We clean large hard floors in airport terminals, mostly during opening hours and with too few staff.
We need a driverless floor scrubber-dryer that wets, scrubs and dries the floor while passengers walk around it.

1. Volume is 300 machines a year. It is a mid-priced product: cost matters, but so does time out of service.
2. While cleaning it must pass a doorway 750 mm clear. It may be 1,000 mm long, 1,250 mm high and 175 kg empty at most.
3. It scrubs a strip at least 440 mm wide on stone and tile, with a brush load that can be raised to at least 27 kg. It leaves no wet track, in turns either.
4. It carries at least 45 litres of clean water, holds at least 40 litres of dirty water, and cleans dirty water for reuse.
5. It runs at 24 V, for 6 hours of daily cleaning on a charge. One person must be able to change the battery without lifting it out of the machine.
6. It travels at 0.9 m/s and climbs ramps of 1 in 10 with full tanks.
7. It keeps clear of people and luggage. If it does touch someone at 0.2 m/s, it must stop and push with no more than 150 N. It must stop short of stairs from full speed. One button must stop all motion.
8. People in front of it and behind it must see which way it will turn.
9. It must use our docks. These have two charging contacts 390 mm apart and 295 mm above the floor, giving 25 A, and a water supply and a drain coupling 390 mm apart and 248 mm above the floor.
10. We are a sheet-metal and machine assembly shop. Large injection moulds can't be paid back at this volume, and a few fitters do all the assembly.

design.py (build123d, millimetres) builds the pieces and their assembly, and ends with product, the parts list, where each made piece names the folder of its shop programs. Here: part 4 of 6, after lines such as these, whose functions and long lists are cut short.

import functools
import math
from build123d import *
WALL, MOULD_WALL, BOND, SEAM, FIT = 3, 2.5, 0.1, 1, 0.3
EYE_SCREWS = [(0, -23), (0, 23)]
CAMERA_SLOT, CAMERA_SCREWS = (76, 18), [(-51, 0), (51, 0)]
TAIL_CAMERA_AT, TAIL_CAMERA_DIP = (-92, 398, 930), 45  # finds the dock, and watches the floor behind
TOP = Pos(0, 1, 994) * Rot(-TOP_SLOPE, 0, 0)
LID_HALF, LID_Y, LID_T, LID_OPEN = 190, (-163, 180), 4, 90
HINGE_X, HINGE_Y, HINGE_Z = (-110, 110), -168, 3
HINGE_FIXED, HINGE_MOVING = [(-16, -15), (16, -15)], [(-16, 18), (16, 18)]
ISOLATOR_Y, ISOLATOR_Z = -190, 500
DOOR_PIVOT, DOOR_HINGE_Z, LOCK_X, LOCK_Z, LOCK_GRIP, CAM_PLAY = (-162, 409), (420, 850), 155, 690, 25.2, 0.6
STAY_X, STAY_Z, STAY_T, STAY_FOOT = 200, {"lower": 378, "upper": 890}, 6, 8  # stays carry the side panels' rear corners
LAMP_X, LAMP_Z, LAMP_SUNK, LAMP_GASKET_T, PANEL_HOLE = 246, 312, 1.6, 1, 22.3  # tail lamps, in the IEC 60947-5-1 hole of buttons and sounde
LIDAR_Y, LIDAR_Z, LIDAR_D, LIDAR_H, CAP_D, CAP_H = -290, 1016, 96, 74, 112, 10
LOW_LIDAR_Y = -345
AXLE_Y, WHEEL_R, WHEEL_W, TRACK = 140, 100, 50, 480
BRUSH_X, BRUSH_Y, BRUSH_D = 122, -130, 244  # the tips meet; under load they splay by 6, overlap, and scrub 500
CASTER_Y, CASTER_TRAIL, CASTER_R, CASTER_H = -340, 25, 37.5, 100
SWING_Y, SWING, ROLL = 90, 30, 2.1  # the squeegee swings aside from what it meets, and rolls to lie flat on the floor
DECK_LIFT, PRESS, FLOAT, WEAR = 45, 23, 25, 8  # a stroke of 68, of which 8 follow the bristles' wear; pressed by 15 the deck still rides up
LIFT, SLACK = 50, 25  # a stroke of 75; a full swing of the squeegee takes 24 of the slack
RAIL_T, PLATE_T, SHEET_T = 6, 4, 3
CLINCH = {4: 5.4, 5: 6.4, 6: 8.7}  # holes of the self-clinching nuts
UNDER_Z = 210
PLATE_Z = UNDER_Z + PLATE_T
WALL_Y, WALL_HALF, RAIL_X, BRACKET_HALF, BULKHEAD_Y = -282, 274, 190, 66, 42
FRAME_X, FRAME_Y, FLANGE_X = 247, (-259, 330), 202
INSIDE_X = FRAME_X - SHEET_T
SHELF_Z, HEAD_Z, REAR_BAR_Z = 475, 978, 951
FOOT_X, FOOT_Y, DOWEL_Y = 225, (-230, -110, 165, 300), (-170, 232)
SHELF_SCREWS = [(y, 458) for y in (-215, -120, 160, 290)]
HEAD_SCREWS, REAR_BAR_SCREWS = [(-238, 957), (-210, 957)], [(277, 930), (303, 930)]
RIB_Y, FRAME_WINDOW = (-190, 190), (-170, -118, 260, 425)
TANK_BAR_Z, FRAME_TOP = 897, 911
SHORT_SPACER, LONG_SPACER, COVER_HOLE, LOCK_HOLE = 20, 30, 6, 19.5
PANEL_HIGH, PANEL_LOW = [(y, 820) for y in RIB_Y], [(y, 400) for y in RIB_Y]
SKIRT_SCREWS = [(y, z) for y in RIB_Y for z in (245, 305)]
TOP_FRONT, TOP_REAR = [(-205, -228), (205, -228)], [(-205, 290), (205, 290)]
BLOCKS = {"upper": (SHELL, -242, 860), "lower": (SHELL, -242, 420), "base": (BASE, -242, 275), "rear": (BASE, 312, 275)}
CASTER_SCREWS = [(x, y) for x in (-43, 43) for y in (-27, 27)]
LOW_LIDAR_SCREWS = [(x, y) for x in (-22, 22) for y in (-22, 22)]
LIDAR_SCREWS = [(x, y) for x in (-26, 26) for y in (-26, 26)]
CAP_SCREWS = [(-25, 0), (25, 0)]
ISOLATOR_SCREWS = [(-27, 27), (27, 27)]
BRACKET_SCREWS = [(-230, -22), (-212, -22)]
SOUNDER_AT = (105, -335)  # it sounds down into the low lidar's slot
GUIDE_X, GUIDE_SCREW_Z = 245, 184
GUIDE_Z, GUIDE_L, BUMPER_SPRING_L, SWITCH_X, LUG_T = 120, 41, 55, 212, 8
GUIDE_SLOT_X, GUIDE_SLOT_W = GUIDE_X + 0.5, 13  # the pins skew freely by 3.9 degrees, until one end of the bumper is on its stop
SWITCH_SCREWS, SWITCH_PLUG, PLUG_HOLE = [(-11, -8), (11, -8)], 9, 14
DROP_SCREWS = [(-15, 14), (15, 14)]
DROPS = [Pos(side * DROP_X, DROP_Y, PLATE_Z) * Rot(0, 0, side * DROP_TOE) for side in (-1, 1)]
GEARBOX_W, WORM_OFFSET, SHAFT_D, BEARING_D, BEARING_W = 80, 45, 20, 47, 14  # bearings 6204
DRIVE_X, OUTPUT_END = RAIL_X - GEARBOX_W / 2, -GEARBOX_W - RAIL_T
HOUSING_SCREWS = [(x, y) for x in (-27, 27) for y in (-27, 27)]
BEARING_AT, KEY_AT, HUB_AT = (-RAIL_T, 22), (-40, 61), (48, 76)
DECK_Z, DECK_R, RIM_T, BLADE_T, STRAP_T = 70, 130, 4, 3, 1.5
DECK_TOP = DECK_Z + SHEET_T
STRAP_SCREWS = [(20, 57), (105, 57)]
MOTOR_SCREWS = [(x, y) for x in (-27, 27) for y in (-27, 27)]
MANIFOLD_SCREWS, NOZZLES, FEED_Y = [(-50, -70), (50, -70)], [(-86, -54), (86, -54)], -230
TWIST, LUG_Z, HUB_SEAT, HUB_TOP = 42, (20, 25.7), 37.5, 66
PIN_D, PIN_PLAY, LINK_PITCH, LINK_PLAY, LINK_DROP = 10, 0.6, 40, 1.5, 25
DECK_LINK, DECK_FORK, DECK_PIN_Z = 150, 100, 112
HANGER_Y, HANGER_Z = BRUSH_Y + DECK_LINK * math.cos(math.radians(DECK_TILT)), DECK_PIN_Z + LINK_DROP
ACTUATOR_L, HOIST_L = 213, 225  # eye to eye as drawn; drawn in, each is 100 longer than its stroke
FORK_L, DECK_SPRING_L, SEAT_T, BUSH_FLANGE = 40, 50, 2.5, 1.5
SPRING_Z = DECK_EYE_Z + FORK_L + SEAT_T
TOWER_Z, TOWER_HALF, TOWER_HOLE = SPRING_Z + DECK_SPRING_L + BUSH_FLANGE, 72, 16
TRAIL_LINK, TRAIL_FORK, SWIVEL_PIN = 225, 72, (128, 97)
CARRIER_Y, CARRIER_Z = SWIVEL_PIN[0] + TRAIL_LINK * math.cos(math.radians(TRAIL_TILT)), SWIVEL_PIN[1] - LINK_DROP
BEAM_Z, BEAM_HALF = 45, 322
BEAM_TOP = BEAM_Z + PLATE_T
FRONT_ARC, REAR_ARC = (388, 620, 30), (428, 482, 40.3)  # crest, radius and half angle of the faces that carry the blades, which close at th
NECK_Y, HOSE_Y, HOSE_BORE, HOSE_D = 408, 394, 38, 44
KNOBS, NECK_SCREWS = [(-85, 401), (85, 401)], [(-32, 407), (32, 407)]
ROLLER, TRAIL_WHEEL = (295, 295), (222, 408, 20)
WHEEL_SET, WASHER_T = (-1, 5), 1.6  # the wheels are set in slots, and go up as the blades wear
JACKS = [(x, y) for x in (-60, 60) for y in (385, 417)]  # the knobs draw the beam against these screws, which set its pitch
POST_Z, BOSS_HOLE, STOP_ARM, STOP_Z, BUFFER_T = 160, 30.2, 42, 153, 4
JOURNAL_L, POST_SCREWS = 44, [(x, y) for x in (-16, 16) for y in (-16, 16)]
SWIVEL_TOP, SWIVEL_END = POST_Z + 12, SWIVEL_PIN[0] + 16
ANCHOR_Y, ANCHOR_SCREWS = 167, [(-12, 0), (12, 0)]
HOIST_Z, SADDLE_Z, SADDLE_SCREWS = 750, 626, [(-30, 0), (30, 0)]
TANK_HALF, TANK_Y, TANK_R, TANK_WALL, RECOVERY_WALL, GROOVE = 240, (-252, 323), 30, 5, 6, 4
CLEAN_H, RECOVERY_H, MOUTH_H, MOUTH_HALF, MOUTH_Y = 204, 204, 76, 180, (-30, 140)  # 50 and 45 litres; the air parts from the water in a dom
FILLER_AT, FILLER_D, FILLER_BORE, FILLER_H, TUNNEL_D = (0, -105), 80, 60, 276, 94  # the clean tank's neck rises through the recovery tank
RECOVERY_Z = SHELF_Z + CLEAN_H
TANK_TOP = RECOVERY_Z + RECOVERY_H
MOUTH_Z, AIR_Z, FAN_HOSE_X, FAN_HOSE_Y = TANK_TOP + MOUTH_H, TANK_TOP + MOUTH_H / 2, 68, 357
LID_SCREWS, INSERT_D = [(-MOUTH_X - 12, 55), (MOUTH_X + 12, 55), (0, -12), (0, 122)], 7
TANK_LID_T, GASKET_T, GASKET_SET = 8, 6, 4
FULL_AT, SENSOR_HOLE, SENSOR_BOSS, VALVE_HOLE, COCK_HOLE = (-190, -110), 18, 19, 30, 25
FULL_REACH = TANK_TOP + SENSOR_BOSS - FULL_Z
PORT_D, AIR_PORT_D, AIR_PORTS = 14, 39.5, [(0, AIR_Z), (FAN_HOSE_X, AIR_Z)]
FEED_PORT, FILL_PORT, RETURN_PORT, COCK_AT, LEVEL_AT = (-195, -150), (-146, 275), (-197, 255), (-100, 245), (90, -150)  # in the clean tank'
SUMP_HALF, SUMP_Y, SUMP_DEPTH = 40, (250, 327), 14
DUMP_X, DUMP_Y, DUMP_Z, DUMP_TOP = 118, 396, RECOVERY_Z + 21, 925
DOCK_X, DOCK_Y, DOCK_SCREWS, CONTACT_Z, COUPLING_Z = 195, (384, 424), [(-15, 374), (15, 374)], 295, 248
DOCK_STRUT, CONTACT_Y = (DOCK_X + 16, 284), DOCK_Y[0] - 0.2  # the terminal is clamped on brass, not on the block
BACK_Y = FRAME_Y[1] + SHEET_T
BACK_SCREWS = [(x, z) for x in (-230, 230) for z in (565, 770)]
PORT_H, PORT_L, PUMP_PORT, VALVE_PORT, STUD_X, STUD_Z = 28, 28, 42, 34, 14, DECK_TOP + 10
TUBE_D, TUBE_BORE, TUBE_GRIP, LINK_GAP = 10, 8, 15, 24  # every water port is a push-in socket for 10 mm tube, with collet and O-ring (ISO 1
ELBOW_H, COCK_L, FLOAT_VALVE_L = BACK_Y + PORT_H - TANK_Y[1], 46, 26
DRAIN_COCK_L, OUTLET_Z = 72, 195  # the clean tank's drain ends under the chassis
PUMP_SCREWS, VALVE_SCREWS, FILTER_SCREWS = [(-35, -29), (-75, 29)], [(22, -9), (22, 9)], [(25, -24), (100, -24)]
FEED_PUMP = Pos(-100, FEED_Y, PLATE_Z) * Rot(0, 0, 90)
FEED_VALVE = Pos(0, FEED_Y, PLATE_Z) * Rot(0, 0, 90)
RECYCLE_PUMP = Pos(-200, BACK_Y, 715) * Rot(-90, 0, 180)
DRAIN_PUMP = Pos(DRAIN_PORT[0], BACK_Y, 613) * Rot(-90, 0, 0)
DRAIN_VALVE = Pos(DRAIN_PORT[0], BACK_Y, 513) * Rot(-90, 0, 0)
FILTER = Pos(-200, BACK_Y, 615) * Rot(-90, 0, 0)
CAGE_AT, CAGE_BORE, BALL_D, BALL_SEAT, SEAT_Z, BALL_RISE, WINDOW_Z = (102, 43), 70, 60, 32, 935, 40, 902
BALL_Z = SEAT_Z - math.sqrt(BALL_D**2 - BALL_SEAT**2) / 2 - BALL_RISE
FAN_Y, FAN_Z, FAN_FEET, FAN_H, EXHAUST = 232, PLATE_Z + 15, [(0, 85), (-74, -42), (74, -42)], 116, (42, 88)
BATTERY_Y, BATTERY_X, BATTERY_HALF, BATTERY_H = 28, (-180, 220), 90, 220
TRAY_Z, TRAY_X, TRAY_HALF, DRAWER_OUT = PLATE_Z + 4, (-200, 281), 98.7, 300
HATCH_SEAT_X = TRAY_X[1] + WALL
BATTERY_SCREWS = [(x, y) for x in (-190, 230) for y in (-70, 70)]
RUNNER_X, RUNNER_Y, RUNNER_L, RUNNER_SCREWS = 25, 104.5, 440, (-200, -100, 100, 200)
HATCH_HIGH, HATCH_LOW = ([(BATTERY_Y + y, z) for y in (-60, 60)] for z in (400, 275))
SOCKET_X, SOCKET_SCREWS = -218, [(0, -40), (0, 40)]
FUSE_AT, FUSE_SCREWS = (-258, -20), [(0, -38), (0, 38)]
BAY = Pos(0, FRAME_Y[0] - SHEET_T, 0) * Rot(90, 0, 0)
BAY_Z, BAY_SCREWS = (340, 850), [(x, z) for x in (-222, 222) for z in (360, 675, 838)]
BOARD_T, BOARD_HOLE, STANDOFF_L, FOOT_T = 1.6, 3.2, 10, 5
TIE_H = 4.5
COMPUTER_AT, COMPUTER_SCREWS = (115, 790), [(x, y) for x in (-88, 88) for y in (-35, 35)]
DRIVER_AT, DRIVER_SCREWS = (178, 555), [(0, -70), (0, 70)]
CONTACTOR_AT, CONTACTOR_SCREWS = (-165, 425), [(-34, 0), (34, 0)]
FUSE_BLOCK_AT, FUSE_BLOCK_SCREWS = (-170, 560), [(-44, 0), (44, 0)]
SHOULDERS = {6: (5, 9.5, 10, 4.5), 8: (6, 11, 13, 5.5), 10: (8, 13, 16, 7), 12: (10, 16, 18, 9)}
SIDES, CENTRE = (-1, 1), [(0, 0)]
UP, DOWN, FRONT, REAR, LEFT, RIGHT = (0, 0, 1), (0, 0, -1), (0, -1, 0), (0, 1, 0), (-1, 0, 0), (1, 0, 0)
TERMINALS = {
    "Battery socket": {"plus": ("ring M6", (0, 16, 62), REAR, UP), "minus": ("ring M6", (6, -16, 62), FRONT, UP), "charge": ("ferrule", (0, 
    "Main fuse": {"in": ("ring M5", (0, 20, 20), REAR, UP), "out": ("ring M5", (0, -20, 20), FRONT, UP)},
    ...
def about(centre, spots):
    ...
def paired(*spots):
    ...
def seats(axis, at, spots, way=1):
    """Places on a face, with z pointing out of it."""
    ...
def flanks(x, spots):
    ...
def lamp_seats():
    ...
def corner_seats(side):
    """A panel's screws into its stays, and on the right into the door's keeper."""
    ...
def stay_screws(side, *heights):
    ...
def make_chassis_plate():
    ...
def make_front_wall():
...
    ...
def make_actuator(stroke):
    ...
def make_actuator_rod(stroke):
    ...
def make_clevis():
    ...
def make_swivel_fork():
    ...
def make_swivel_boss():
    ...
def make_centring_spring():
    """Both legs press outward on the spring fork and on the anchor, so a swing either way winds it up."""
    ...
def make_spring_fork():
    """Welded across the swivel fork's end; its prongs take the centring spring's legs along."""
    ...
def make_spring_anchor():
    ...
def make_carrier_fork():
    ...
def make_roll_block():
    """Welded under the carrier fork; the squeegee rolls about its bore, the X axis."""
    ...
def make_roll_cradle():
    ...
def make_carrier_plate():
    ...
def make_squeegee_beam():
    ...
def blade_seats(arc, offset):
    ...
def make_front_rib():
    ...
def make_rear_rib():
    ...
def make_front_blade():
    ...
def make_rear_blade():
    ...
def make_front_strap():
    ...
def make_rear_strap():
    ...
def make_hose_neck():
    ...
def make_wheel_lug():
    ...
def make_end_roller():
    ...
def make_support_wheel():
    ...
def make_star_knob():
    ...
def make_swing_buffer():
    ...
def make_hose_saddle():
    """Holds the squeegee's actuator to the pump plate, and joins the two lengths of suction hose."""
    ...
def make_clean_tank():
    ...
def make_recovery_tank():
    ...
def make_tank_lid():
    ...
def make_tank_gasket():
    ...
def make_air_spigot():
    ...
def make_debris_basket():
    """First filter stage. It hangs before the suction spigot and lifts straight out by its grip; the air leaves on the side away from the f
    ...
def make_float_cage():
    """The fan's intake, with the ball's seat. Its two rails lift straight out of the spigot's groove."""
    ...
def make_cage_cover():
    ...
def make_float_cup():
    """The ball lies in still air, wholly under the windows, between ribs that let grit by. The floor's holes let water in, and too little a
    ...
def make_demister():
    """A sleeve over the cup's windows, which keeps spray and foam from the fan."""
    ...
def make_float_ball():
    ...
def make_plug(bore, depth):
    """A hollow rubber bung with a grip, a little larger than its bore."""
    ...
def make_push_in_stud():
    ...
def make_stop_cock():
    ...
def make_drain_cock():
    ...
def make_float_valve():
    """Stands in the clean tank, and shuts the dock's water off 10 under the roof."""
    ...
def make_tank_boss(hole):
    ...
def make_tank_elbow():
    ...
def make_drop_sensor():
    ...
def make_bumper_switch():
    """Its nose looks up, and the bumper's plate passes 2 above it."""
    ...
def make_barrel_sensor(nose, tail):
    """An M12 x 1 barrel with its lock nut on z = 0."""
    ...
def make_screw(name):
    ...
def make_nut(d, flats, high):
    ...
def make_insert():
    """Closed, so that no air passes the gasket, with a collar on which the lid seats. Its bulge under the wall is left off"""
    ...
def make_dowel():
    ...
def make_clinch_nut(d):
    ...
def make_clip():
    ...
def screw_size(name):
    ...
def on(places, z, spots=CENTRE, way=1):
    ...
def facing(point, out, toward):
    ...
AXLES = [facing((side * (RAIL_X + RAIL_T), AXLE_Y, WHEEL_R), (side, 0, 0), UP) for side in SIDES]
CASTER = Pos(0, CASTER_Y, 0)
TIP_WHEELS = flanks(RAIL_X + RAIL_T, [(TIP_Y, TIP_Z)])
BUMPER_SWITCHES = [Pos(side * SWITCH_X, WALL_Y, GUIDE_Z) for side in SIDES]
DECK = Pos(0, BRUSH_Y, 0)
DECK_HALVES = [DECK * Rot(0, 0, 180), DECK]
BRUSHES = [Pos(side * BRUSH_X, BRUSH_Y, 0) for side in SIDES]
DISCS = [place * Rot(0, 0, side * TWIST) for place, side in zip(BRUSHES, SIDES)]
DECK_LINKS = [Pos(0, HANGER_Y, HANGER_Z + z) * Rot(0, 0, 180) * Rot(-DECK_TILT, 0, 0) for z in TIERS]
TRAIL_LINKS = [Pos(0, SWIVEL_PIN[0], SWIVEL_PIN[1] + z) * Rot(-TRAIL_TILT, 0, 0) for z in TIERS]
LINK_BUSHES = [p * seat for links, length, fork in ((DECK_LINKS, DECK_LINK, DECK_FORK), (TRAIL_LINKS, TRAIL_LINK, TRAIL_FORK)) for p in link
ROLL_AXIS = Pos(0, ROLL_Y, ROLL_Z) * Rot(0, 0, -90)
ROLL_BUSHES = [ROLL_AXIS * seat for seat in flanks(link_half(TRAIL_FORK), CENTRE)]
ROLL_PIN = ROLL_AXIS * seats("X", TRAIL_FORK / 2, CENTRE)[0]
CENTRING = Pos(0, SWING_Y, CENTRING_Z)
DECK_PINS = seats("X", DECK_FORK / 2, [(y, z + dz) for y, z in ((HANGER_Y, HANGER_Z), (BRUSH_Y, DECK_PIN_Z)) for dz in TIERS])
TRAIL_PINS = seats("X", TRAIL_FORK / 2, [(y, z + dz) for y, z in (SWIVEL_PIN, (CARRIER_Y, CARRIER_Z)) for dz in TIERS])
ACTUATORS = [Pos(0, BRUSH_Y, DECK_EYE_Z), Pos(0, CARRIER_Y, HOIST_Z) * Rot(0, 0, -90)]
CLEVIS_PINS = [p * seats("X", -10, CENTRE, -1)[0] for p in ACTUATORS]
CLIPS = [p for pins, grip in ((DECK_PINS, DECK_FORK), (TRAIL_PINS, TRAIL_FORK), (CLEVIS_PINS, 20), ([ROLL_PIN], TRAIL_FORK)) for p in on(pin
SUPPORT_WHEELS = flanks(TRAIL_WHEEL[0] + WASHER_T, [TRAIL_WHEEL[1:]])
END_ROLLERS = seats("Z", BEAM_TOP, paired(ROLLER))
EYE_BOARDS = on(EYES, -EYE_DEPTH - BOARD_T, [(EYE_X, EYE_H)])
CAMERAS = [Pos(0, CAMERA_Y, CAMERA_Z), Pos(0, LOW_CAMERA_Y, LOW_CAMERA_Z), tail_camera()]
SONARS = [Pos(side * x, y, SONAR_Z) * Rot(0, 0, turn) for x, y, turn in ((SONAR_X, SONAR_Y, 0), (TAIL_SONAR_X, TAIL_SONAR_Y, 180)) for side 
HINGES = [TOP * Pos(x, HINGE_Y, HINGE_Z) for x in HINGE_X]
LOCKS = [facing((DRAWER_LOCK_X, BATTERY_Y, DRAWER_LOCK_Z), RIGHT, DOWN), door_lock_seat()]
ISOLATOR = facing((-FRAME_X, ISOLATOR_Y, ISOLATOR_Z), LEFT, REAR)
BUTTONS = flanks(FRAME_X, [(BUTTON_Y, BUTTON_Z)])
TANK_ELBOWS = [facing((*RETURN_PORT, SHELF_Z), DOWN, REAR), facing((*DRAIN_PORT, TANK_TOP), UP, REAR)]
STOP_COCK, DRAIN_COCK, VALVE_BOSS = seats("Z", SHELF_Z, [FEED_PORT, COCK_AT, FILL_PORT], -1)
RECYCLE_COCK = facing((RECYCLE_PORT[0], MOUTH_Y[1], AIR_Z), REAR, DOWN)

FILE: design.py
SOUNDER, TAIL_LAMPS = seats("Z", UNDER_Z, [SOUNDER_AT], -1)[0], on(lamp_seats(), LAMP_GASKET_T)
CORNER_SEATS = [seat for side in SIDES for seat in corner_seats(side)]
SOCKET, MAIN_FUSE = Pos(SOCKET_X, BATTERY_Y, PLATE_Z), Pos(*FUSE_AT, PLATE_Z)
BOOTS = [place * facing(spot, stud, out) for unit, place in (("Battery socket", SOCKET), ("Main fuse", MAIN_FUSE)) for by, spot, out, stud in TERMINALS[unit].values() if "ring" in by]
FLOAT_VALVE = VALVE_BOSS * Pos(0, 0, SENSOR_BOSS)
LINK_HOSES = [pump * seats("Y", way * (PUMP_PORT - TUBE_GRIP), [(0, PORT_H)], way)[0] for pump, way in ((FEED_PUMP, -1), (RECYCLE_PUMP, -1), (DRAIN_PUMP, 1))]
COUPLINGS = [facing((side * DOCK_X, DOCK_Y[0], COUPLING_Z), FRONT, UP) for side in SIDES]
HOSE_CLIPS = [facing((0, HOSE_Y, SADDLE_Z + 20), UP, LEFT), *(facing((x, MOUTH_Y[1] + 17, z), REAR, UP) for x, z in AIR_PORTS), facing((0, FAN_Y, FAN_Z + FAN_H + 13), UP, REAR), facing((DUMP_X, SUMP_Y[1] + 17, DUMP_Z), REAR, DOWN)]
SENSOR_BOSSES = seats("Z", SHELF_Z, [LEVEL_AT], -1) + seats("Z", TANK_TOP, [FULL_AT])
LEVEL_GAUGE, LEVEL_SWITCH = on(SENSOR_BOSSES, SENSOR_BOSS)
SWING_STOPS = [Pos(0, SWING_Y, 0) * Rot(0, 0, -side * SWING) * Pos(side * (TRAIL_FORK / 2 + BUFFER_T), STOP_ARM, 0) * Rot(0, 0, 90 - 90 * side) for side in SIDES]
FAN_MOUNTS = seats("Z", PLATE_Z, about((0, FAN_Y), FAN_FEET))
SHORT_SPACERS = flanks(FRAME_X, PANEL_HIGH) + seats("Z", HEAD_Z, TOP_FRONT) + seats("Z", REAR_BAR_Z, TOP_REAR)
LONG_SPACERS = flanks(FRAME_X, PANEL_LOW + SKIRT_SCREWS)

# What each set of screws fixes: the screw, and where its heads bear
FIXINGS = {
    "housings": ("Cap screw M8x30", on(AXLES, 10, HOUSING_SCREWS)),
    "left wheel": ("Button screw M8x20", on(AXLES[:1], HUB_AT[1] + 3) + on(AXLES[:1], OUTPUT_END - 3, way=-1)),
    "right wheel": ("Button screw M8x20", on(AXLES[1:], HUB_AT[1] + 3) + on(AXLES[1:], OUTPUT_END - 3, way=-1)),
    "swivel": ("Button screw M8x20", seats("Z", POST_Z - 3, [(0, SWING_Y)], -1)),
    "bumper guides": ("Button screw M8x20", seats("Y", WALL_Y, paired((GUIDE_SLOT_X, GUIDE_SCREW_Z)), -1)),
    "bumper": ("Shoulder screw 10x100", seats("Y", WALL_Y + PLATE_T + GUIDE_L, paired((GUIDE_X, GUIDE_Z)))),
    "plunger": ("Shoulder screw 12x60", seats("Z", TOWER_Z + RAIL_T + SEAT_T, [(0, BRUSH_Y)])),
    "support wheels": ("Shoulder screw 8x16", on(SUPPORT_WHEELS, 16)),
    "rollers": ("Shoulder screw 8x16", on(END_ROLLERS, 16)),
    "tip wheels": ("Shoulder screw 12x16", on(TIP_WHEELS, 16)),
    "door": ("Shoulder screw 6x16", [Pos(*DOOR_PIVOT, z + 16) for z in DOOR_HINGE_Z]),
    "caster": ("Cap screw M6x12", on([CASTER], CASTER_H - 4, CASTER_SCREWS, -1)),
    "shelf": ("Cap screw M6x10", flanks(FRAME_X, SHELF_SCREWS)),
    "fan": ("Cap screw M6x10", seats("Z", FAN_Z + 4, about((0, FAN_Y), FAN_FEET))),
    "battery": ("Cap screw M5x10", seats("Z", TRAY_Z + SHEET_T + 4, about((0, BATTERY_Y), BATTERY_SCREWS))),
    "contacts": ("Cap screw M6x12", seats("Y", CONTACT_Y - 1.6, paired((DOCK_X, CONTACT_Z)), -1)),
    "brush motors": ("Cap screw M6x12", on(BRUSHES, DECK_Z, MOTOR_SCREWS, -1)),
    "left brush": ("Button screw M8x20", on(BRUSHES[:1], HUB_SEAT - 3, way=-1)),
    "right brush": ("Button screw M8x20", on(BRUSHES[1:], HUB_SEAT - 3, way=-1)),
    "feet": ("Cap screw M6x12", seats("Z", PLATE_Z + SHEET_T, paired(*((FOOT_X, y) for y in FOOT_Y)))),
    "hoist": ("Cap screw M10x16", on(ACTUATORS[1:], FORK_L + SHEET_T)),
    "splash skirts": ("Button screw M4x10", [p * s for p in DECK_HALVES for side in SIDES for s in seats("Y", side * (DECK_R + BLADE_T + STRAP_T), STRAP_SCREWS, side)]),
    "blades": ("Button screw M4x10", blade_seats(FRONT_ARC, -BLADE_T - STRAP_T) + blade_seats(REAR_ARC, BLADE_T + STRAP_T)),
    "hinges": ("Button screw M4x8", on(HINGES, -HINGE_Z - LID_T - WALL, HINGE_FIXED, -1)),
    "top lid": ("Button screw M4x8", on(HINGES, -HINGE_Z - LID_T, HINGE_MOVING, -1)),
    "manifold": ("Cap screw M3x8", on([DECK], DECK_TOP + 4, MANIFOLD_SCREWS)),
    "feed": ("Cap screw M4x10", on([FEED_PUMP], FOOT_T, PUMP_SCREWS) + on([FEED_VALVE], FOOT_T, VALVE_SCREWS)),
    "pumps": ("Cap screw M4x10", on([RECYCLE_PUMP, DRAIN_PUMP], FOOT_T, PUMP_SCREWS) + on([DRAIN_VALVE], FOOT_T, VALVE_SCREWS) + on([FILTER], FOOT_T, FILTER_SCREWS)),
    "saddle": ("Cap screw M4x10", seats("Y", BACK_Y + 5, about((0, SADDLE_Z), SADDLE_SCREWS))),
    "holders": ("Cap screw M4x10", seats("Z", REAR_BAR_Z - SHEET_T - FOOT_T, holder_screws(TAIL_CAMERA_AT[0], DUMP_X), -1)),
    "units": ("Cap screw M4x10", on([BAY], FOOT_T, unit_screws())),
    "main fuse": ("Cap screw M4x10", seats("Z", PLATE_Z + FOOT_T, about(FUSE_AT, FUSE_SCREWS))),
    "isolator": ("Cap screw M4x10", seats("X", -FRAME_X - FOOT_T, about((ISOLATOR_Y, ISOLATOR_Z), ISOLATOR_SCREWS), -1)),
    "runners": ("Cap screw M4x16", seats("Z", PLATE_Z + 12, [(RUNNER_X + x, BATTERY_Y + side * RUNNER_Y) for x in RUNNER_SCREWS for side in SIDES])),
    "lidar": ("Cap screw M4x50", seats("Z", HEAD_Z - PLATE_T, about((0, LIDAR_Y), LIDAR_SCREWS), -1)),
    "cap": ("Countersunk screw M4x16", seats("Z", LIDAR_Z + LIDAR_H + CAP_H, about((0, LIDAR_Y), CAP_SCREWS))),
    "low lidar": ("Cap screw M3x10", seats("Z", PLATE_Z, about((0, LOW_LIDAR_Y), LOW_LIDAR_SCREWS))),
    "boards": ("Cap screw M3x10", on([BAY], STANDOFF_L - SHEET_T + BOARD_T, board_screws())),
    "bumper switches": ("Cap screw M3x16", seats("Y", WALL_Y - 12, paired(*about((SWITCH_X, GUIDE_Z), SWITCH_SCREWS)), -1)),
    "drop sensors": ("Cap screw M3x8", on(DROPS, 4, DROP_SCREWS)),
    "neck": ("Cap screw M4x10", seats("Z", BEAM_TOP + 5, NECK_SCREWS)),
    "tank lid": ("Thumb screw M5x20", seats("Z", MOUTH_Z + GASKET_SET + TANK_LID_T, LID_SCREWS)),
    "socket": ("Cap screw M5x12", seats("Z", PLATE_Z + 6, about((SOCKET_X, BATTERY_Y), SOCKET_SCREWS))),
    "dock": ("Cap screw M5x10", seats("Z", PLATE_Z + 3.93, paired(*about((DOCK_X, 0), DOCK_SCREWS)))),
    "tank bars": ("Button screw M5x8", flanks(FRAME_X, [(y, TANK_BAR_Z) for y in RIB_Y])),
    "struts": ("Cap screw M6x55", seats("Y", DOCK_Y[0] - 6, paired(DOCK_STRUT))),  # set against the dock blocks, they take the knock of docking
    "head plate": ("Button screw M5x10", flanks(FRAME_X, HEAD_SCREWS)),
    "rear bar": ("Button screw M5x8", flanks(FRAME_X, REAR_BAR_SCREWS)),
    "blocks": ("Button screw M5x10", flanks(FRAME_X + 5, [block[1:] for block in BLOCKS.values()])),
    "drawer lock": ("Button screw M5x8", on(LOCKS[:1], -LOCK_GRIP - PLATE_T, way=-1)),
    "door lock": ("Button screw M5x8", on(LOCKS[1:], -LOCK_GRIP - PLATE_T, way=-1)),
    "door brackets": ("Button screw M5x10", seats("Y", FRAME_Y[1] + PLATE_T, [(x, z + dz) for z in DOOR_HINGE_Z for x, dz in BRACKET_SCREWS])),
    "pump plate": ("Button screw M5x8", seats("Y", BACK_Y, BACK_SCREWS)),
    "tray": ("Button screw M5x8", on([BAY], 0, BAY_SCREWS)),
    "panels": ("Button screw M5x10", on(SHORT_SPACERS[:4], SHORT_SPACER + WALL)),
    "top": ("Button screw M5x10", on(SHORT_SPACERS[4:], SHORT_SPACER + WALL)),
    "hatch": ("Button screw M5x10", seats("X", HATCH_SEAT_X, HATCH_HIGH + HATCH_LOW)),
    "skirts": ("Button screw M5x10", on(LONG_SPACERS, LONG_SPACER + WALL)),
    "corners": ("Button screw M5x10", CORNER_SEATS),
    "stays": ("Button screw M5x16", seats("Y", FRAME_Y[1] + STAY_FOOT, paired(*stay_screws(1, *STAY_Z.values())))),
    "keeper": ("Button screw M5x16", seats("Y", BACK_Y + STAY_FOOT, stay_screws(1, LOCK_Z))),
    "swing post": ("Button screw M5x10", seats("Z", PLATE_Z, about((0, SWING_Y), POST_SCREWS))),
    "anchor": ("Button screw M5x8", seats("Z", PLATE_Z, about((0, ANCHOR_Y), ANCHOR_SCREWS))),
    "jacks": ("Cap screw M5x12", seats("Z", BEAM_TOP + 12, JACKS)),
    "eyes": ("Tapping screw 2.9x9.5", on(EYE_BOARDS, 0, EYE_SCREWS, -1)),
    "camera": ("Tapping screw 2.9x9.5", [CAMERAS[0] * s for s in seats("Y", 2, CAMERA_SCREWS)]),
    "low camera": ("Tapping screw 2.9x9.5", [CAMERAS[1] * s for s in seats("Y", 2, CAMERA_SCREWS)]),
    "tail camera": ("Tapping screw 2.9x9.5", [CAMERAS[2] * s for s in seats("Y", 2, CAMERA_SCREWS)]),
}


def beyond(key, grip):
    """The far side of the work, under a set of screws."""
    return on(FIXINGS[key][1], -grip, way=-1)


# Self-clinching nuts: thread, the sheet that they are pressed into, and their places
CLINCHED = [
    (4, "Pump plate", beyond("pumps", FOOT_T + SHEET_T) + beyond("saddle", FOOT_T + SHEET_T)),
    (4, "Electronics tray", beyond("units", FOOT_T + SHEET_T)),
    (4, "frame", beyond("isolator", FOOT_T + SHEET_T)),
    (4, "Rear bar", beyond("holders", FOOT_T + SHEET_T)),
    (5, "Chassis plate", seats("Z", UNDER_Z, about((SOCKET_X, BATTERY_Y), SOCKET_SCREWS) + paired(*about((DOCK_X, 0), DOCK_SCREWS)), -1)),
    (5, "Battery tray", beyond("battery", 4 + SHEET_T) + beyond("hatch", WALL + SHEET_T)),
    (5, "Tank bar", beyond("tank bars", 2 * SHEET_T)),
    (5, "Head plate", beyond("head plate", SHEET_T + PLATE_T) + on(SHORT_SPACERS[4:6], -PLATE_T, way=-1)),
    (5, "Rear bar", beyond("rear bar", 2 * SHEET_T) + on(SHORT_SPACERS[6:], -SHEET_T, way=-1)),
    (5, "frame", on(SHORT_SPACERS[:4] + LONG_SPACERS, -SHEET_T, way=-1) + beyond("blocks", 5 + SHEET_T)),
    (5, "frame", beyond("tray", 2 * SHEET_T) + beyond("pump plate", 2 * SHEET_T) + beyond("door brackets", PLATE_T + SHEET_T)),
    (5, "frame", beyond("stays", STAY_FOOT + SHEET_T) + beyond("keeper", STAY_FOOT + 2 * SHEET_T)),
    (6, "Chassis plate", beyond("feet", SHEET_T + PLATE_T) + on(FAN_MOUNTS, -PLATE_T, way=-1)),
    (6, "Caster bracket", beyond("caster", 4 + PLATE_T)),
    (6, "Shelf", beyond("shelf", 2 * SHEET_T)),
    (6, "frame", seats("Y", FRAME_Y[1] - SHEET_T, paired(DOCK_STRUT), -1)),
]


def clinch_nuts(*carriers, sizes=CLINCH):
    """The name, carrier and place of each nut."""
    copy = lambda name, p: {"frame": "Left frame-1" if p.X < 0 else "Right frame-1", "Tank bar": f"Tank bar-{1 + (p.Y > 0)}"}.get(name, f"{name}-1")
    rows = [(f"Clinch nut M{d}-{k}", *nut) for d in sizes for k, nut in enumerate(((copy(name, p.position), p) for size, name, places in CLINCHED if size == d for p in places), 1)]
    return [row for row in rows if row[1] in carriers or not carriers]


def clinched(d):
    return at([place for _, _, place in clinch_nuts(sizes=[d])], make_clinch_nut(d))


def link_range(length, down, up):
    """The angles through which a link turns from its drawn place, as its end falls and rises so far."""
    return [round(math.degrees(math.asin(LINK_DROP / length) - math.asin((LINK_DROP - rise) / length)), 2) for rise in (-down, up)]


def at(places, piece):
    return [place * piece for place in places]


def screws(name):
    return at([place for screw, places in FIXINGS.values() if screw == name for place in places], make_screw(name))


def some(name, first, last=None):
    """The names of copies first to last; with one number, of so many from the first on."""
    return [f"{name}-{k}" for k in (range(first, last + 1) if last else range(1, first + 1))]


def each(k, *names):
    return [f"{name}-{k}" for name in names]


def fixing(*keys):
    names, counts = {}, {}
    for key, (screw, places) in FIXINGS.items():
        before = counts.get(screw, 0)
        counts[screw] = before + len(places)
        names[key] = some(screw, before + 1, counts[screw])
    return [name for key in keys for name in names[key]]


def point(place, *offset):
    return [round(v, 3) for v in (place * Pos(*(offset or (0, 0, 0)))).position]


def heading(place, way=UP):
    return [round(v, 5) for v in (place * Pos(*way)).position - place.position]


def put(names, way=None, travel=40, **more):
    return {"put": [names] if isinstance(names, str) else names, **({"from": list(way), "travel": travel} if way else {}), **more}


def inserted(names, places, travel=40, way=UP):
    """Steps that push copies in along their own axes, those of one direction together."""
    ways = {}
    for name, place in zip(names, places):
        ways.setdefault(tuple(heading(place, way)), []).append(name)
    return [put(group, direction, travel) for direction, group in ways.items()]


def screwed(*keys):
    return [step for key in keys for step in inserted(fixing(key), FIXINGS[key][1], screw_size(FIXINGS[key][0])[2] + (18 if "Shoulder" in FIXINGS[key][0] else 3))]


def group(name, *steps):
    return {"group": name, "steps": list(steps)}


def pinned(pin_name, place, clip, travel):
    return [put(pin_name, heading(place), travel), put(f"Clip-{clip}", heading(place, LEFT), 16)]


def locked(k):
    place = LOCKS[k - 1]
    return [put(each(k, "Lock barrel", "Lock plug"), heading(place)), put(f"Lock nut-{k}", heading(place, DOWN))]


def wheel_drive(k, out, side):
    inward = [-v for v in out]
    return [
        group(
            f"{side} hub",
            put(f"Wheel shaft-{k}"),
            put(each(2 * k, "Bearing inner ring", "Bearing outer ring"), out, 60),
            put(f"Bearing spacer-{k}", inward, 100),
            put(each(2 * k - 1, "Bearing inner ring", "Bearing outer ring"), inward, 90),
            put(f"Bearing housing-{k}", out, 90),
            put(f"Lip seal-{k}", out, 50),
            put(f"Seal sleeve-{k}", out, 50),
            put(some("Key", 2 * k - 1, 2 * k), UP, 10),
        ),
        put(each(k, "Drive gearmotor", "Drive output"), DOWN, 200),
        put(f"@{side} hub", out, 80),
    ]


def hinge(name, base, body, place, way=UP, **more):
    return {"name": name, "type": "hinge", "on": base, "moves": body, "at": point(place), "axis": heading(place, way), **more}


def slide(name, base, body, place, way, travel, **more):
    return {"name": name, "type": "slide", "on": base, "moves": body, "at": point(place), "axis": list(way), "range": [0, travel], **more}


def made(material, finish, *names):
    return {name: {"folder": name.lower().replace(" ", "_"), "material": material, "finish": finish} for name in names}


def bought(what, grams, finish, **more):
    return {"bought": what, "grams": grams, "finish": finish, **more}


def threads(d, axis, spots, start, end, male=False, pitch=None):
    pitch = pitch or {3: 0.5, 4: 0.7, 5: 0.8, 6: 1, 8: 1.25, 10: 1.5}[d]
    return [{"male": male, "d": d, "pitch": pitch, "from": point(a), "to": point(b)} for a, b in zip(seats(axis, start, spots), seats(axis, end, spots))]


def bought_screw(name):
    kind, d, length = screw_size(name)
    size = name.split()[-1]
    if kind == "Shoulder screw":
        thread, tail = SHOULDERS[d][:2]
        return bought(f"stainless shoulder screw ISO 7379 {size}", round(d * d * (length + 25) / 160), "stainless steel", material="stainless steel 304", threads=threads(thread, "Z", CENTRE, -length, -length - tail, True))
    if kind == "Thumb screw":
        return bought(f"stainless low knurled thumb screw DIN 653 {size}", 12, "stainless steel", material="stainless steel 304", threads=threads(d, "Z", CENTRE, 0, -length, True))
    return {"bought": {"Cap screw": "ISO4762", "Button screw": "ISO7380", "Countersunk screw": "ISO10642", "Tapping screw": "TAPPING"}[kind] + " " + size, "finish": "stainless steel"}


# ---- Wiring
TRAY_Y, CEILING_Z, HEAD_UNDER_Z = FRAME_Y[0] - SHEET_T, SHELF_Z - SHEET_T, HEAD_Z - PLATE_T


def on_tray(x, z, along, d):
    return "Electronics tray-1", facing((x, TRAY_Y, z), FRONT, along), d


def on_plate(x, y, along, d):
    return "Chassis plate-1", facing((x, y, PLATE_Z), UP, along), d


def under_shelf(x, y, along, d):
    return "Shelf-1", facing((x, y, CEILING_Z), DOWN, along), d


def on_back(x, z, d):
    return "Pump plate-1", facing((x, BACK_Y, z), REAR, UP), d


def on_bar(k, x, along):
    return f"Tank bar-{k}", facing((x, RIB_Y[k - 1], TANK_TOP - GROOVE + SHEET_T), UP, along), 4


# Tie mounts: what each is stuck to, its place with x along the bundle, and the bundle's diameter
TIES = {
    "plus 1": ("Left frame-1", facing((-FRAME_X, -100, 320), LEFT, UP), 7),
    "plus 2": ("Left frame-1", facing((-FRAME_X, -100, 435), LEFT, UP), 7),
    "minus 1": on_plate(-200, -110, FRONT, 7),
    "minus 2": on_plate(-200, -215, FRONT, 7),
    "minus 3": on_tray(-206, 352, UP, 7),
    "minus 4": on_tray(-212, 460, UP, 7),
    "switched": on_tray(-179, 352, UP, 7),
    "charge 1": on_plate(62, 296, LEFT, 5),
    "charge 2": on_plate(-62, 296, LEFT, 5),
    "charge 3": on_plate(-200, 255, FRONT, 9),
    "charge 4": on_plate(-218, 120, FRONT, 9),
    "supply 1": on_tray(-128, 648, RIGHT, 13),
    "supply 2": on_tray(5, 648, RIGHT, 9),
    "supply 3": on_tray(110, 660, RIGHT, 9),
    **{f"{hand} drive {k}": under_shelf(x, y, REAR, 13) for hand, x in (("left", 160), ("right", 196)) for k, y in enumerate((-110, -10, 90), 1)},
    "left drive 4": under_shelf(80, 175, LEFT, 13),
    "left drive 5": under_shelf(-60, 175, LEFT, 13),
    "deck 1": on_tray(-35, 455, DOWN, 9),
    "deck 2": on_tray(-35, 352, DOWN, 9),
    "left brush": ("Actuator tower-1", facing((-TOWER_HALF, BRUSH_Y - 12, 345), LEFT, UP), 6),
    "right brush": ("Actuator tower-1", facing((TOWER_HALF, BRUSH_Y - 12, 345), RIGHT, UP), 6),
    "rear 1": on_tray(70, 455, DOWN, 10),
    "rear 2": under_shelf(122, -195, REAR, 10),
    "rear 3": under_shelf(122, -50, REAR, 9),
    "rear 4": under_shelf(50, 110, REAR, 9),
    "rear 5": under_shelf(-33, 280, REAR, 4),
    "rear 6": under_shelf(125, 280, REAR, 4),
    "hoist 1": on_back(-33, 505, 4),
    "hoist 2": on_back(-85, 660, 4),
    "drain": on_back(125, 505, 4),
    "signal 1": on_tray(-104, 672, DOWN, 7),
    "signal 2": on_tray(-104, 570, DOWN, 7),
    "signal 3": on_tray(-104, 450, DOWN, 7),
    "signal 4": on_tray(-104, 352, DOWN, 7),
    "left nose": on_plate(-160, -305, LEFT, 6),
    "right nose": on_plate(140, -305, RIGHT, 6),
    "battery bus": ("Left frame-1", facing((-INSIDE_X, -100, 310), RIGHT, REAR), 4),
    "tail 1": ("Left frame-1", facing((-INSIDE_X, 160, 330), RIGHT, REAR), 5),
    "tail 2": on_plate(-62, 272, RIGHT, 4),
    "tail 3": on_plate(62, 245, RIGHT, 4),
    "left tail": on_plate(-180, 330, REAR, 4),
    "right tail": on_plate(180, 330, REAR, 4),
    "head 1": on_tray(-115, 835, UP, 7),
    "head 2": ("Head plate-1", facing((60, -228, HEAD_UNDER_Z), DOWN, RIGHT), 3),
    "data 1": on_tray(228, 610, DOWN, 9),
    "data 2": on_tray(228, 505, DOWN, 9),
    "data 3": on_tray(228, 400, DOWN, 9),
    "screen 1": on_bar(1, 205, REAR),
    "screen 2": on_bar(2, 205, REAR),
    "tail data 1": on_bar(1, 184, REAR),
    "tail data 2": on_bar(2, 145, LEFT),
    "tail data 3": on_bar(2, -130, LEFT),
    "feed 1": ("Left frame-1", facing((-FRAME_X, -123, 442), LEFT, UP), 8),
    "feed 2": ("Left frame-1", facing((-INSIDE_X, -190, 330), RIGHT, FRONT), 8),
}


def mounts(*carriers):
    return [(f"Tie mount-{k}", carrier, place) for k, (carrier, place, _) in enumerate(TIES.values(), 1) if carrier in carriers or not carriers]


def stuck(*carriers, nuts=True, ties=True):
    """Steps that press in a sheet's nuts and stick on its tie mounts."""
    names, _, places = zip(*clinch_nuts(*carriers) * nuts, *mounts(*carriers) * ties)
    return inserted(names, places)


def with_mounts(copy, *more):
    return group(copy, put(copy), *stuck(copy), *more)


def terminal(copy, place, name="lead", **more):
    by, spot, out, row = TERMINALS[copy.rsplit("-", 1)[0]][name]
    return {"on": copy, "by": by, "at": point(place, *spot), "out": heading(place, out), "row": heading(place, row), **more}


def port(copy, place, spot, out):
    """The floor of a push-in socket whose mouth is at that spot."""
    return {"on": copy, "by": "fitting", "at": point(place, *(Vector(spot) - Vector(out) * TUBE_GRIP)), "out": heading(place, out)}


def ports(name, copy, place, reach, flow=1):
    return {f"{name} {end}": port(copy, place, (0, way * reach, PORT_H), (0, way, 0)) for end, way in (("in", -flow), ("out", flow))}


def terminals(name, copy, place):
    return {f"{name} {key}": terminal(copy, place, key) for key in TERMINALS[copy.rsplit("-", 1)[0]]}


ENDS = {
    **{f"power J{k}": {"board": "Power board-1", "ref": f"J{k}", "keyed": "colour of the housing"} for k in range(1, 18)},
    **{f"main J{k}": {"board": "Main board-1", "ref": f"J{k}", "keyed": "colour of the housing"} for k in range(1, 19)},
    **terminals("socket", "Battery socket-1", SOCKET),
    **terminals("fuse", "Main fuse-1", MAIN_FUSE),
    **terminals("isolator", "Isolator-1", ISOLATOR),
    **terminals("contactor", "Contactor-1", BAY * Pos(*CONTACTOR_AT)),
    **terminals("block", "Fuse block-1", BAY * Pos(*FUSE_BLOCK_AT)),
    **terminals("driver", "Wheel driver-1", BAY * Pos(*DRIVER_AT)),
    **terminals("computer", "Computer-1", BAY * Pos(*COMPUTER_AT)),
    "fan": terminal("Suction fan-1", Pos(0, FAN_Y, FAN_Z)),
    "lidar": terminal("Lidar-1", Pos(0, LIDAR_Y, LIDAR_Z)),
    "low lidar": terminal("Low lidar-1", Pos(0, LOW_LIDAR_Y, UNDER_Z)),
    "screen": terminal("Touchscreen-1", TOP, "usb"),
    "sounder": terminal("Sounder-1", SOUNDER),
    "stop": terminal("Stop button-1", BUTTONS[0], "contact"),
    "reset": terminal("Reset button-1", BUTTONS[1], "contact"),
    **{f"{name} pump": terminal(f"Pump-{k}", place) for k, (name, place) in enumerate((("feed", FEED_PUMP), ("recycle", RECYCLE_PUMP), ("drain", DRAIN_PUMP)), 1)},
    **{f"{name} valve": terminal(f"Valve-{k}", place) for k, (name, place) in enumerate((("feed", FEED_VALVE), ("drain", DRAIN_VALVE)), 1)},
    "deck lift": terminal("Actuator-1", ACTUATORS[0]),
    "deck feedback": terminal("Actuator-1", ACTUATORS[0], "feedback"),
    "squeegee lift": terminal("Hoist-1", ACTUATORS[1]),
    "empty": terminal("Level gauge-1", LEVEL_GAUGE),
    "full": terminal("Level switch-1", LEVEL_SWITCH),
    **{name: terminal(f"Depth camera-{k + 1}", CAMERAS[k], "usb") for k, name in enumerate(("camera", "low camera", "tail camera"))},
    **ports("feed pump", "Pump-1", FEED_PUMP, PUMP_PORT, -1),
    **ports("feed valve", "Valve-1", FEED_VALVE, VALVE_PORT, -1),
    **ports("recycle pump", "Pump-2", RECYCLE_PUMP, PUMP_PORT, -1),
    **ports("drain pump", "Pump-3", DRAIN_PUMP, PUMP_PORT),
    **ports("drain valve", "Valve-2", DRAIN_VALVE, VALVE_PORT),

    **ports("filter", "Filter head-1", FILTER, VALVE_PORT),
    **{f"{name} port": port(f"Tank elbow-{k + 1}", TANK_ELBOWS[k], (PORT_L, 0, ELBOW_H), RIGHT) for k, name in enumerate(("return", "drain"))},
    "recycle port": port("Stop cock-2", RECYCLE_COCK, (0, 0, COCK_L), UP),
    "feed port": port("Stop cock-1", STOP_COCK, (0, 0, COCK_L), UP),
    "fill port": port("Float valve-1", FLOAT_VALVE, (0, 0, FLOAT_VALVE_L), UP),
    **{f"{name} coupling": port(f"Dock coupling-{k + 1}", COUPLINGS[k], (PORT_L, 0, DOCK_Y[0] - BACK_Y - PORT_H), RIGHT) for k, name in enumerate(("fill", "drain"))},
    "manifold": port("Push-in stud-1", Pos(), (VALVE_PORT, FEED_Y, STUD_Z), RIGHT),
    **{
        name: end
        for k, (hand, side) in enumerate(zip(("left", "right"), SIDES), 1)
        for name, end in {
            **terminals(hand, f"Drive gearmotor-{k}", Pos(side * DRIVE_X, AXLE_Y, WHEEL_R)),
            f"{hand} brush motor": terminal(f"Brush gearmotor-{k}", BRUSHES[k - 1]),
            f"{hand} bumper": terminal(f"Bumper switch-{k}", BUMPER_SWITCHES[k - 1], "plug"),
            f"{hand} drop": terminal(f"Drop sensor-{k}", DROPS[k - 1], "plug"),
            f"{hand} sonar": terminal(f"Sonar-{k}", SONARS[k - 1], "plug"),
            f"{hand} tail sonar": terminal(f"Sonar-{k + 2}", SONARS[k + 1], "plug"),
            f"{hand} lamp": terminal(f"Tail lamp-{k}", TAIL_LAMPS[k - 1]),
            f"{hand} eye": {"board": f"Eye board-{k}", "ref": "J1"},
            f"{hand} contact": {"on": f"Contact washer-{k}", "by": "ring M6", "at": [side * DOCK_X, CONTACT_Y - 1.6, CONTACT_Z], "out": [-side, 0, 0], "row": FRONT},
        }.items()
    },
}


def harness(name, runs, wires=(), cables=(), after="@electronics"):
    """A harness with the ends and ties that its runs name."""
    names = dict.fromkeys(stop for run in runs for stop in (run["via"] if isinstance(run, dict) else run) if isinstance(stop, str))
    holds = {tie: {"tie": mount, "at": point(place, 0, 0, TIE_H + TIES[tie][2] / 2), "along": heading(place, RIGHT)} for tie, (mount, _, place) in zip(TIES, mounts()) if tie in names}
    return {"name": name, "after": after, "ends": {end: ENDS[end] for end in names if end not in TIES}, "holds": holds, "runs": runs, "wires": list(wires), "cables": list(cables)}


def sleeved(*via):
    return {"via": list(via), "cover": "braid"}


def cores(a, b, nets, size, amps, colours="red black white yellow", first=1, pins=range(1, 9)):
    """Wires from a's pins, counted from the first on, to those pins of b."""
    return [[net, f"{a}.{k}", f"{b}.{pin}", f"{size} {colour}", amps] for k, (net, colour, pin) in enumerate(zip(nets.split(), colours.split(), pins), first)]


def load(ref, end, net, amps, pins=(1, 2)):
    size = "AWG14" if amps > 6 else "AWG16" if amps > 3 else "AWG22"
    return [[f"{net}_{pole}", f"power {ref}.{k + 1}", f"{end}.{pins[k]}", f"{size} silicone {colour}", amps] for k, (pole, colour) in enumerate((("N", "black"), ("P", "red")))]


def lead(name, run, nets, size, amps, colours="red black white yellow", cover=None):
    return harness(name, [{"via": run, "cover": cover} if cover else run], cores(run[0], run[-1], nets, size, amps, colours))


def cable(kind, d, a, b, **more):
    return {"kind": kind, "d": d, "from": a, "to": b, **more}


def patch(name, kind, d, run, **more):
    return harness(name, [run], cables=[cable(kind, d, run[0], run[-1], **more)])


def hose(name, *run):
    return {**patch(name, "PU hose 10x8", 10, list(run)), "after": "@pump plate"}


def drive_cables(hand):
    phases = [[net, str(pin), str(pin), colour, amps] for pin, (net, colour, amps) in enumerate((("U", "brown", 10), ("V", "black", 10), ("W", "grey", 10), ("FRAME", "green-yellow", 0)), 1)]
    nets, colours = "+5V 0V A /A B /B BRAKE+ BRAKE-".split(), "red blue green yellow grey pink brown white".split()
    signals = [[net, str(pin), str(pin), colour, 0.4 if "BRAKE" in net else 0.1] for pin, (net, colour) in enumerate(zip(nets, colours), 1)]
    return [cable("4x1.5 screened cable", 8.5, f"driver {hand} motor", f"{hand} motor", cores=phases), cable("8x0.14 screened cable", 5.4, f"driver {hand} encoder", f"{hand} encoder", cores=signals)]


if __name__ == "__main__":
    assembly = Compound(children=[
        make_chassis_plate(),  # Chassis plate-1
        make_front_wall(),  # Front wall-1
        *at([Pos(-RAIL_X - RAIL_T, 0, 0), Pos(RAIL_X, 0, 0)], make_chassis_rail()),  # Chassis rail
        *at([Pos(-BRACKET_HALF, 0, 0), Pos(BRACKET_HALF - PLATE_T, 0, 0)], make_chassis_rib()),  # Chassis rib
        make_bulkhead(),  # Bulkhead-1
        *at(SWING_STOPS, make_swing_stop()),  # Swing stop
        make_caster_bracket(),  # Caster bracket-1
        Pos(0, HANGER_Y, HANGER_Z) * make_link_hanger(),  # Link hanger-1
        make_actuator_tower(),  # Actuator tower-1
        Pos(0, SWING_Y, POST_Z) * make_swing_post(),  # Swing post-1
        *at(seats("Z", UNDER_Z, [(FOOT_X, y) for y in DOWEL_Y]), make_dowel()),  # Dowel
        make_left_frame(),  # Left frame-1
        make_right_frame(),  # Right frame-1
        make_edge_strip(),  # Edge strip-1
        make_shelf(),  # Shelf-1
        make_head_plate(),  # Head plate-1
        make_rear_bar(),  # Rear bar-1
        *at([Pos(0, y, 0) for y in RIB_Y], make_tank_bar()),  # Tank bar
        make_pump_plate(),  # Pump plate-1
        make_electronics_tray(),  # Electronics tray-1

        *at([Pos(side * DRIVE_X, AXLE_Y, WHEEL_R) for side in SIDES], make_drive_gearmotor()),  # Drive gearmotor
        *at(AXLES, make_drive_output()),  # Drive output
        *at(AXLES, make_bearing_housing()),  # Bearing housing
        *at(AXLES, make_wheel_shaft()),  # Wheel shaft
        *at([p * Pos(0, 0, z) for p in AXLES for z in BEARING_AT], make_ring(28.6, SHAFT_D, BEARING_W)),  # Bearing inner ring
        *at([p * Pos(0, 0, z) for p in AXLES for z in BEARING_AT], make_ring(BEARING_D, 29.2, BEARING_W)),  # Bearing outer ring
        *at(on(AXLES, BEARING_AT[0] + BEARING_W), make_bearing_spacer()),  # Bearing spacer
        *at(on(AXLES, BEARING_AT[1] + BEARING_W), make_seal_sleeve()),  # Seal sleeve
        *at(on(AXLES, 38.5), make_ring(35.2, 25, 7)),  # Lip seal
        *at([p * Pos(0, 0, z) for p in AXLES for z in KEY_AT] + on(BRUSHES, 53), make_key()),  # Key
        *at(AXLES, make_wheel()),  # Wheel
        *at(AXLES, make_tyre()),  # Tyre
        *at(on(AXLES, HUB_AT[1]) + [Pos(0, SWING_Y, POST_Z - 3)] + on(AXLES, OUTPUT_END - 3) + on(BRUSHES, HUB_SEAT - 3), make_ring(28, 9, 3)),  # End washer
        CASTER * make_caster_plate(),  # Caster plate-1
        CASTER * make_caster_fork(),  # Caster fork-1
        CASTER * Pos(0, CASTER_TRAIL, CASTER_R) * Rot(0, 90, 0) * make_caster_wheels(),  # Caster wheels-1
        *at(on(TIP_WHEELS, 0.2), make_tip_wheel()),  # Tip wheel

        DECK * make_deck_plate(),  # Deck plate-1
        *at(DECK_HALVES, make_deck_rim()),  # Deck rim
        *at(DECK_HALVES, make_splash_skirt()),  # Splash skirt
        *at(DECK_HALVES, make_skirt_strap()),  # Skirt strap
        DECK * Pos(0, 0, DECK_PIN_Z) * make_deck_fork(),  # Deck fork-1
        DECK * make_manifold(),  # Manifold-1
        facing((STUD_X, FEED_Y, STUD_Z), RIGHT, REAR) * make_push_in_stud(),  # Push-in stud-1
        *at(BRUSHES, make_brush_gearmotor()),  # Brush gearmotor
        *at(BRUSHES, make_brush_shaft()),  # Brush shaft
        *at(BRUSHES, make_brush_hub()),  # Brush hub
        *at(DISCS, make_brush_disc()),  # Brush disc
        *at(DISCS, make_bristles()),  # Bristles
        *at(DECK_LINKS, make_deck_link()),  # Deck link
        *at(LINK_BUSHES + ROLL_BUSHES, make_flanged_bush(PIN_D, 12.04, 18, 1, SHEET_T)),  # Link bush
        *at(DECK_PINS, make_deck_pin()),  # Deck pin
        *at(CLIPS, make_clip()),  # Clip
        *at(flanks(10.1, [(BRUSH_Y, DECK_PIN_Z + LINK_PITCH)]), make_deck_spacer()),  # Deck spacer
        ACTUATORS[0] * make_actuator(DECK_LIFT + PRESS),  # Actuator-1
        ACTUATORS[0] * Pos(0, 0, -ACTUATOR_L) * make_actuator_rod(DECK_LIFT + PRESS),  # Actuator rod-1
        ACTUATORS[1] * make_actuator(LIFT + SLACK),  # Hoist-1
        ACTUATORS[1] * Pos(0, 0, -HOIST_L) * make_actuator_rod(LIFT + SLACK),  # Hoist rod-1
        *at(ACTUATORS, make_clevis()),  # Clevis
        *at(CLEVIS_PINS, make_clevis_pin()),  # Clevis pin
        DECK * Pos(0, 0, SPRING_Z - SEAT_T) * make_ring(30, 10.5, SEAT_T),  # Spring seat-1
        DECK * Pos(0, 0, SPRING_Z) * make_deck_spring(),  # Deck spring-1
        DECK * Pos(0, 0, TOWER_Z) * make_plunger_bush(),  # Plunger bush-1
        DECK * Pos(0, 0, TOWER_Z + RAIL_T) * make_ring(24, 13, SEAT_T),  # Plunger washer-1

        Pos(0, *SWIVEL_PIN) * make_swivel_fork(),  # Swivel fork-1
        Pos(0, SWING_Y, POST_Z + 1.5) * make_swivel_boss(),  # Swivel boss-1
        *at(seats("Z", POST_Z + 1.5, [(0, SWING_Y)], -1) + [Pos(0, SWING_Y, POST_Z + 42.3)], make_flanged_bush(20, 23.07, 30, 1.5, 10)),  # Swivel bush
        *at(SWING_STOPS, make_swing_buffer()),  # Swing buffer
        CENTRING * make_centring_spring(),  # Centring spring-1
        Pos(0, SWIVEL_END, 0) * make_spring_fork(),  # Spring fork-1
        Pos(0, ANCHOR_Y, 0) * make_spring_anchor(),  # Spring anchor-1
        *at(TRAIL_LINKS, make_squeegee_link()),  # Squeegee link
        *at([*TRAIL_PINS, ROLL_PIN], make_squeegee_pin()),  # Squeegee pin
        Pos(0, CARRIER_Y, CARRIER_Z + LINK_PITCH) * Rot(0, 90, 0) * make_rope_spool(),  # Rope spool-1
        Pos(0, CARRIER_Y, CARRIER_Z) * make_carrier_fork(),  # Carrier fork-1
        ROLL_AXIS * make_roll_block(),  # Roll block-1
        ROLL_AXIS * make_roll_cradle(),  # Roll cradle-1
        make_carrier_plate(),  # Carrier plate-1
        make_squeegee_beam(),  # Squeegee beam-1
        make_front_rib(),  # Front rib-1
        make_rear_rib(),  # Rear rib-1
        make_front_blade(),  # Front blade-1
        make_rear_blade(),  # Rear blade-1
        make_front_strap(),  # Front strap-1
        make_rear_strap(),  # Rear strap-1
        make_hose_neck(),  # Hose neck-1
        *at([Pos(side * (TRAIL_WHEEL[0] - PLATE_T / 2), *TRAIL_WHEEL[1:]) for side in SIDES], make_wheel_lug()),  # Wheel lug
        *at(on(SUPPORT_WHEELS, -WASHER_T), make_ring(12, 6.4, WASHER_T)),  # Wheel washer
        *at(on(SUPPORT_WHEELS, 0.2), make_support_wheel()),  # Support wheel
        *at(on(END_ROLLERS, 0.2), make_end_roller()),  # End roller
        *at(seats("Z", BEAM_TOP + PLATE_T, KNOBS), make_star_knob()),  # Star knob
        *at(seats("Z", BEAM_Z, KNOBS, -1), make_nut(8, 14, 6.5)),  # Weld nut
        Pos(0, 0, SADDLE_Z) * make_hose_saddle(),  # Hose saddle-1

        make_bumper_band(),  # Bumper band-1
        make_bumper_plate(),  # Bumper plate-1
        *at([Pos(side * GUIDE_X, WALL_Y - BUMPER_SPRING_L - LUG_T / 2, GUIDE_Z) * Rot(0, 0, 90 - 90 * side) for side in SIDES], make_bumper_lug()),  # Bumper lug
        make_bumper_rubber(),  # Bumper rubber-1
        *at(seats("Y", WALL_Y + PLATE_T + GUIDE_L, paired((GUIDE_SLOT_X, GUIDE_Z)), -1), make_bumper_guide()),  # Bumper guide
        *at(seats("Y", WALL_Y, paired((GUIDE_X, GUIDE_Z)), -1), make_bumper_spring()),  # Bumper spring
        *at(BUMPER_SWITCHES, make_bumper_switch()),  # Bumper switch
        *at(DROPS, make_drop_sensor()),  # Drop sensor

        Pos(0, 0, SHELF_Z) * make_clean_tank(),  # Clean tank-1
        Pos(0, 0, RECOVERY_Z) * make_recovery_tank(),  # Recovery tank-1
        Pos(0, 0, MOUTH_Z) * make_tank_gasket(),  # Tank gasket-1
        Pos(0, 0, MOUTH_Z + GASKET_SET) * make_tank_lid(),  # Tank lid-1
        *at(seats("Z", MOUTH_Z, LID_SCREWS), make_insert()),  # Insert
        *at(seats("Y", MOUTH_Y[1], AIR_PORTS) + seats("Y", SUMP_Y[1], [(DUMP_X, DUMP_Z)]), make_air_spigot()),  # Air spigot
        make_debris_basket(),  # Debris basket-1
        make_float_cage(),  # Float cage-1
        Pos(*CAGE_AT, BALL_Z) * make_float_ball(),  # Float ball-1
        make_cage_cover(),  # Cage cover-1
        Pos(*CAGE_AT) * make_float_cup(),  # Float cup-1
        Pos(*CAGE_AT, WINDOW_Z - 10) * make_demister(),  # Demister-1
        *at([STOP_COCK, RECYCLE_COCK], make_stop_cock()),  # Stop cock
        DRAIN_COCK * make_drain_cock(),  # Drain cock-1
        Pos(*COCK_AT, OUTLET_Z) * make_ring(25, 19, SHELF_Z - DRAIN_COCK_L + 20 - OUTLET_Z),  # Drain tube-1
        VALVE_BOSS * make_tank_boss(VALVE_HOLE),  # Valve boss-1
        FLOAT_VALVE * make_float_valve(),  # Float valve-1
        *at(TANK_ELBOWS, make_tank_elbow()),  # Tank elbow
        *at(SENSOR_BOSSES, make_tank_boss(SENSOR_HOLE)),  # Sensor boss
        LEVEL_GAUGE * make_barrel_sensor(12, 25),  # Level gauge-1
        LEVEL_SWITCH * make_barrel_sensor(12, FULL_REACH),  # Level switch-1
        Pos(*FILLER_AT, RECOVERY_Z + FILLER_H) * make_plug(FILLER_BORE, 16),  # Filler cap-1
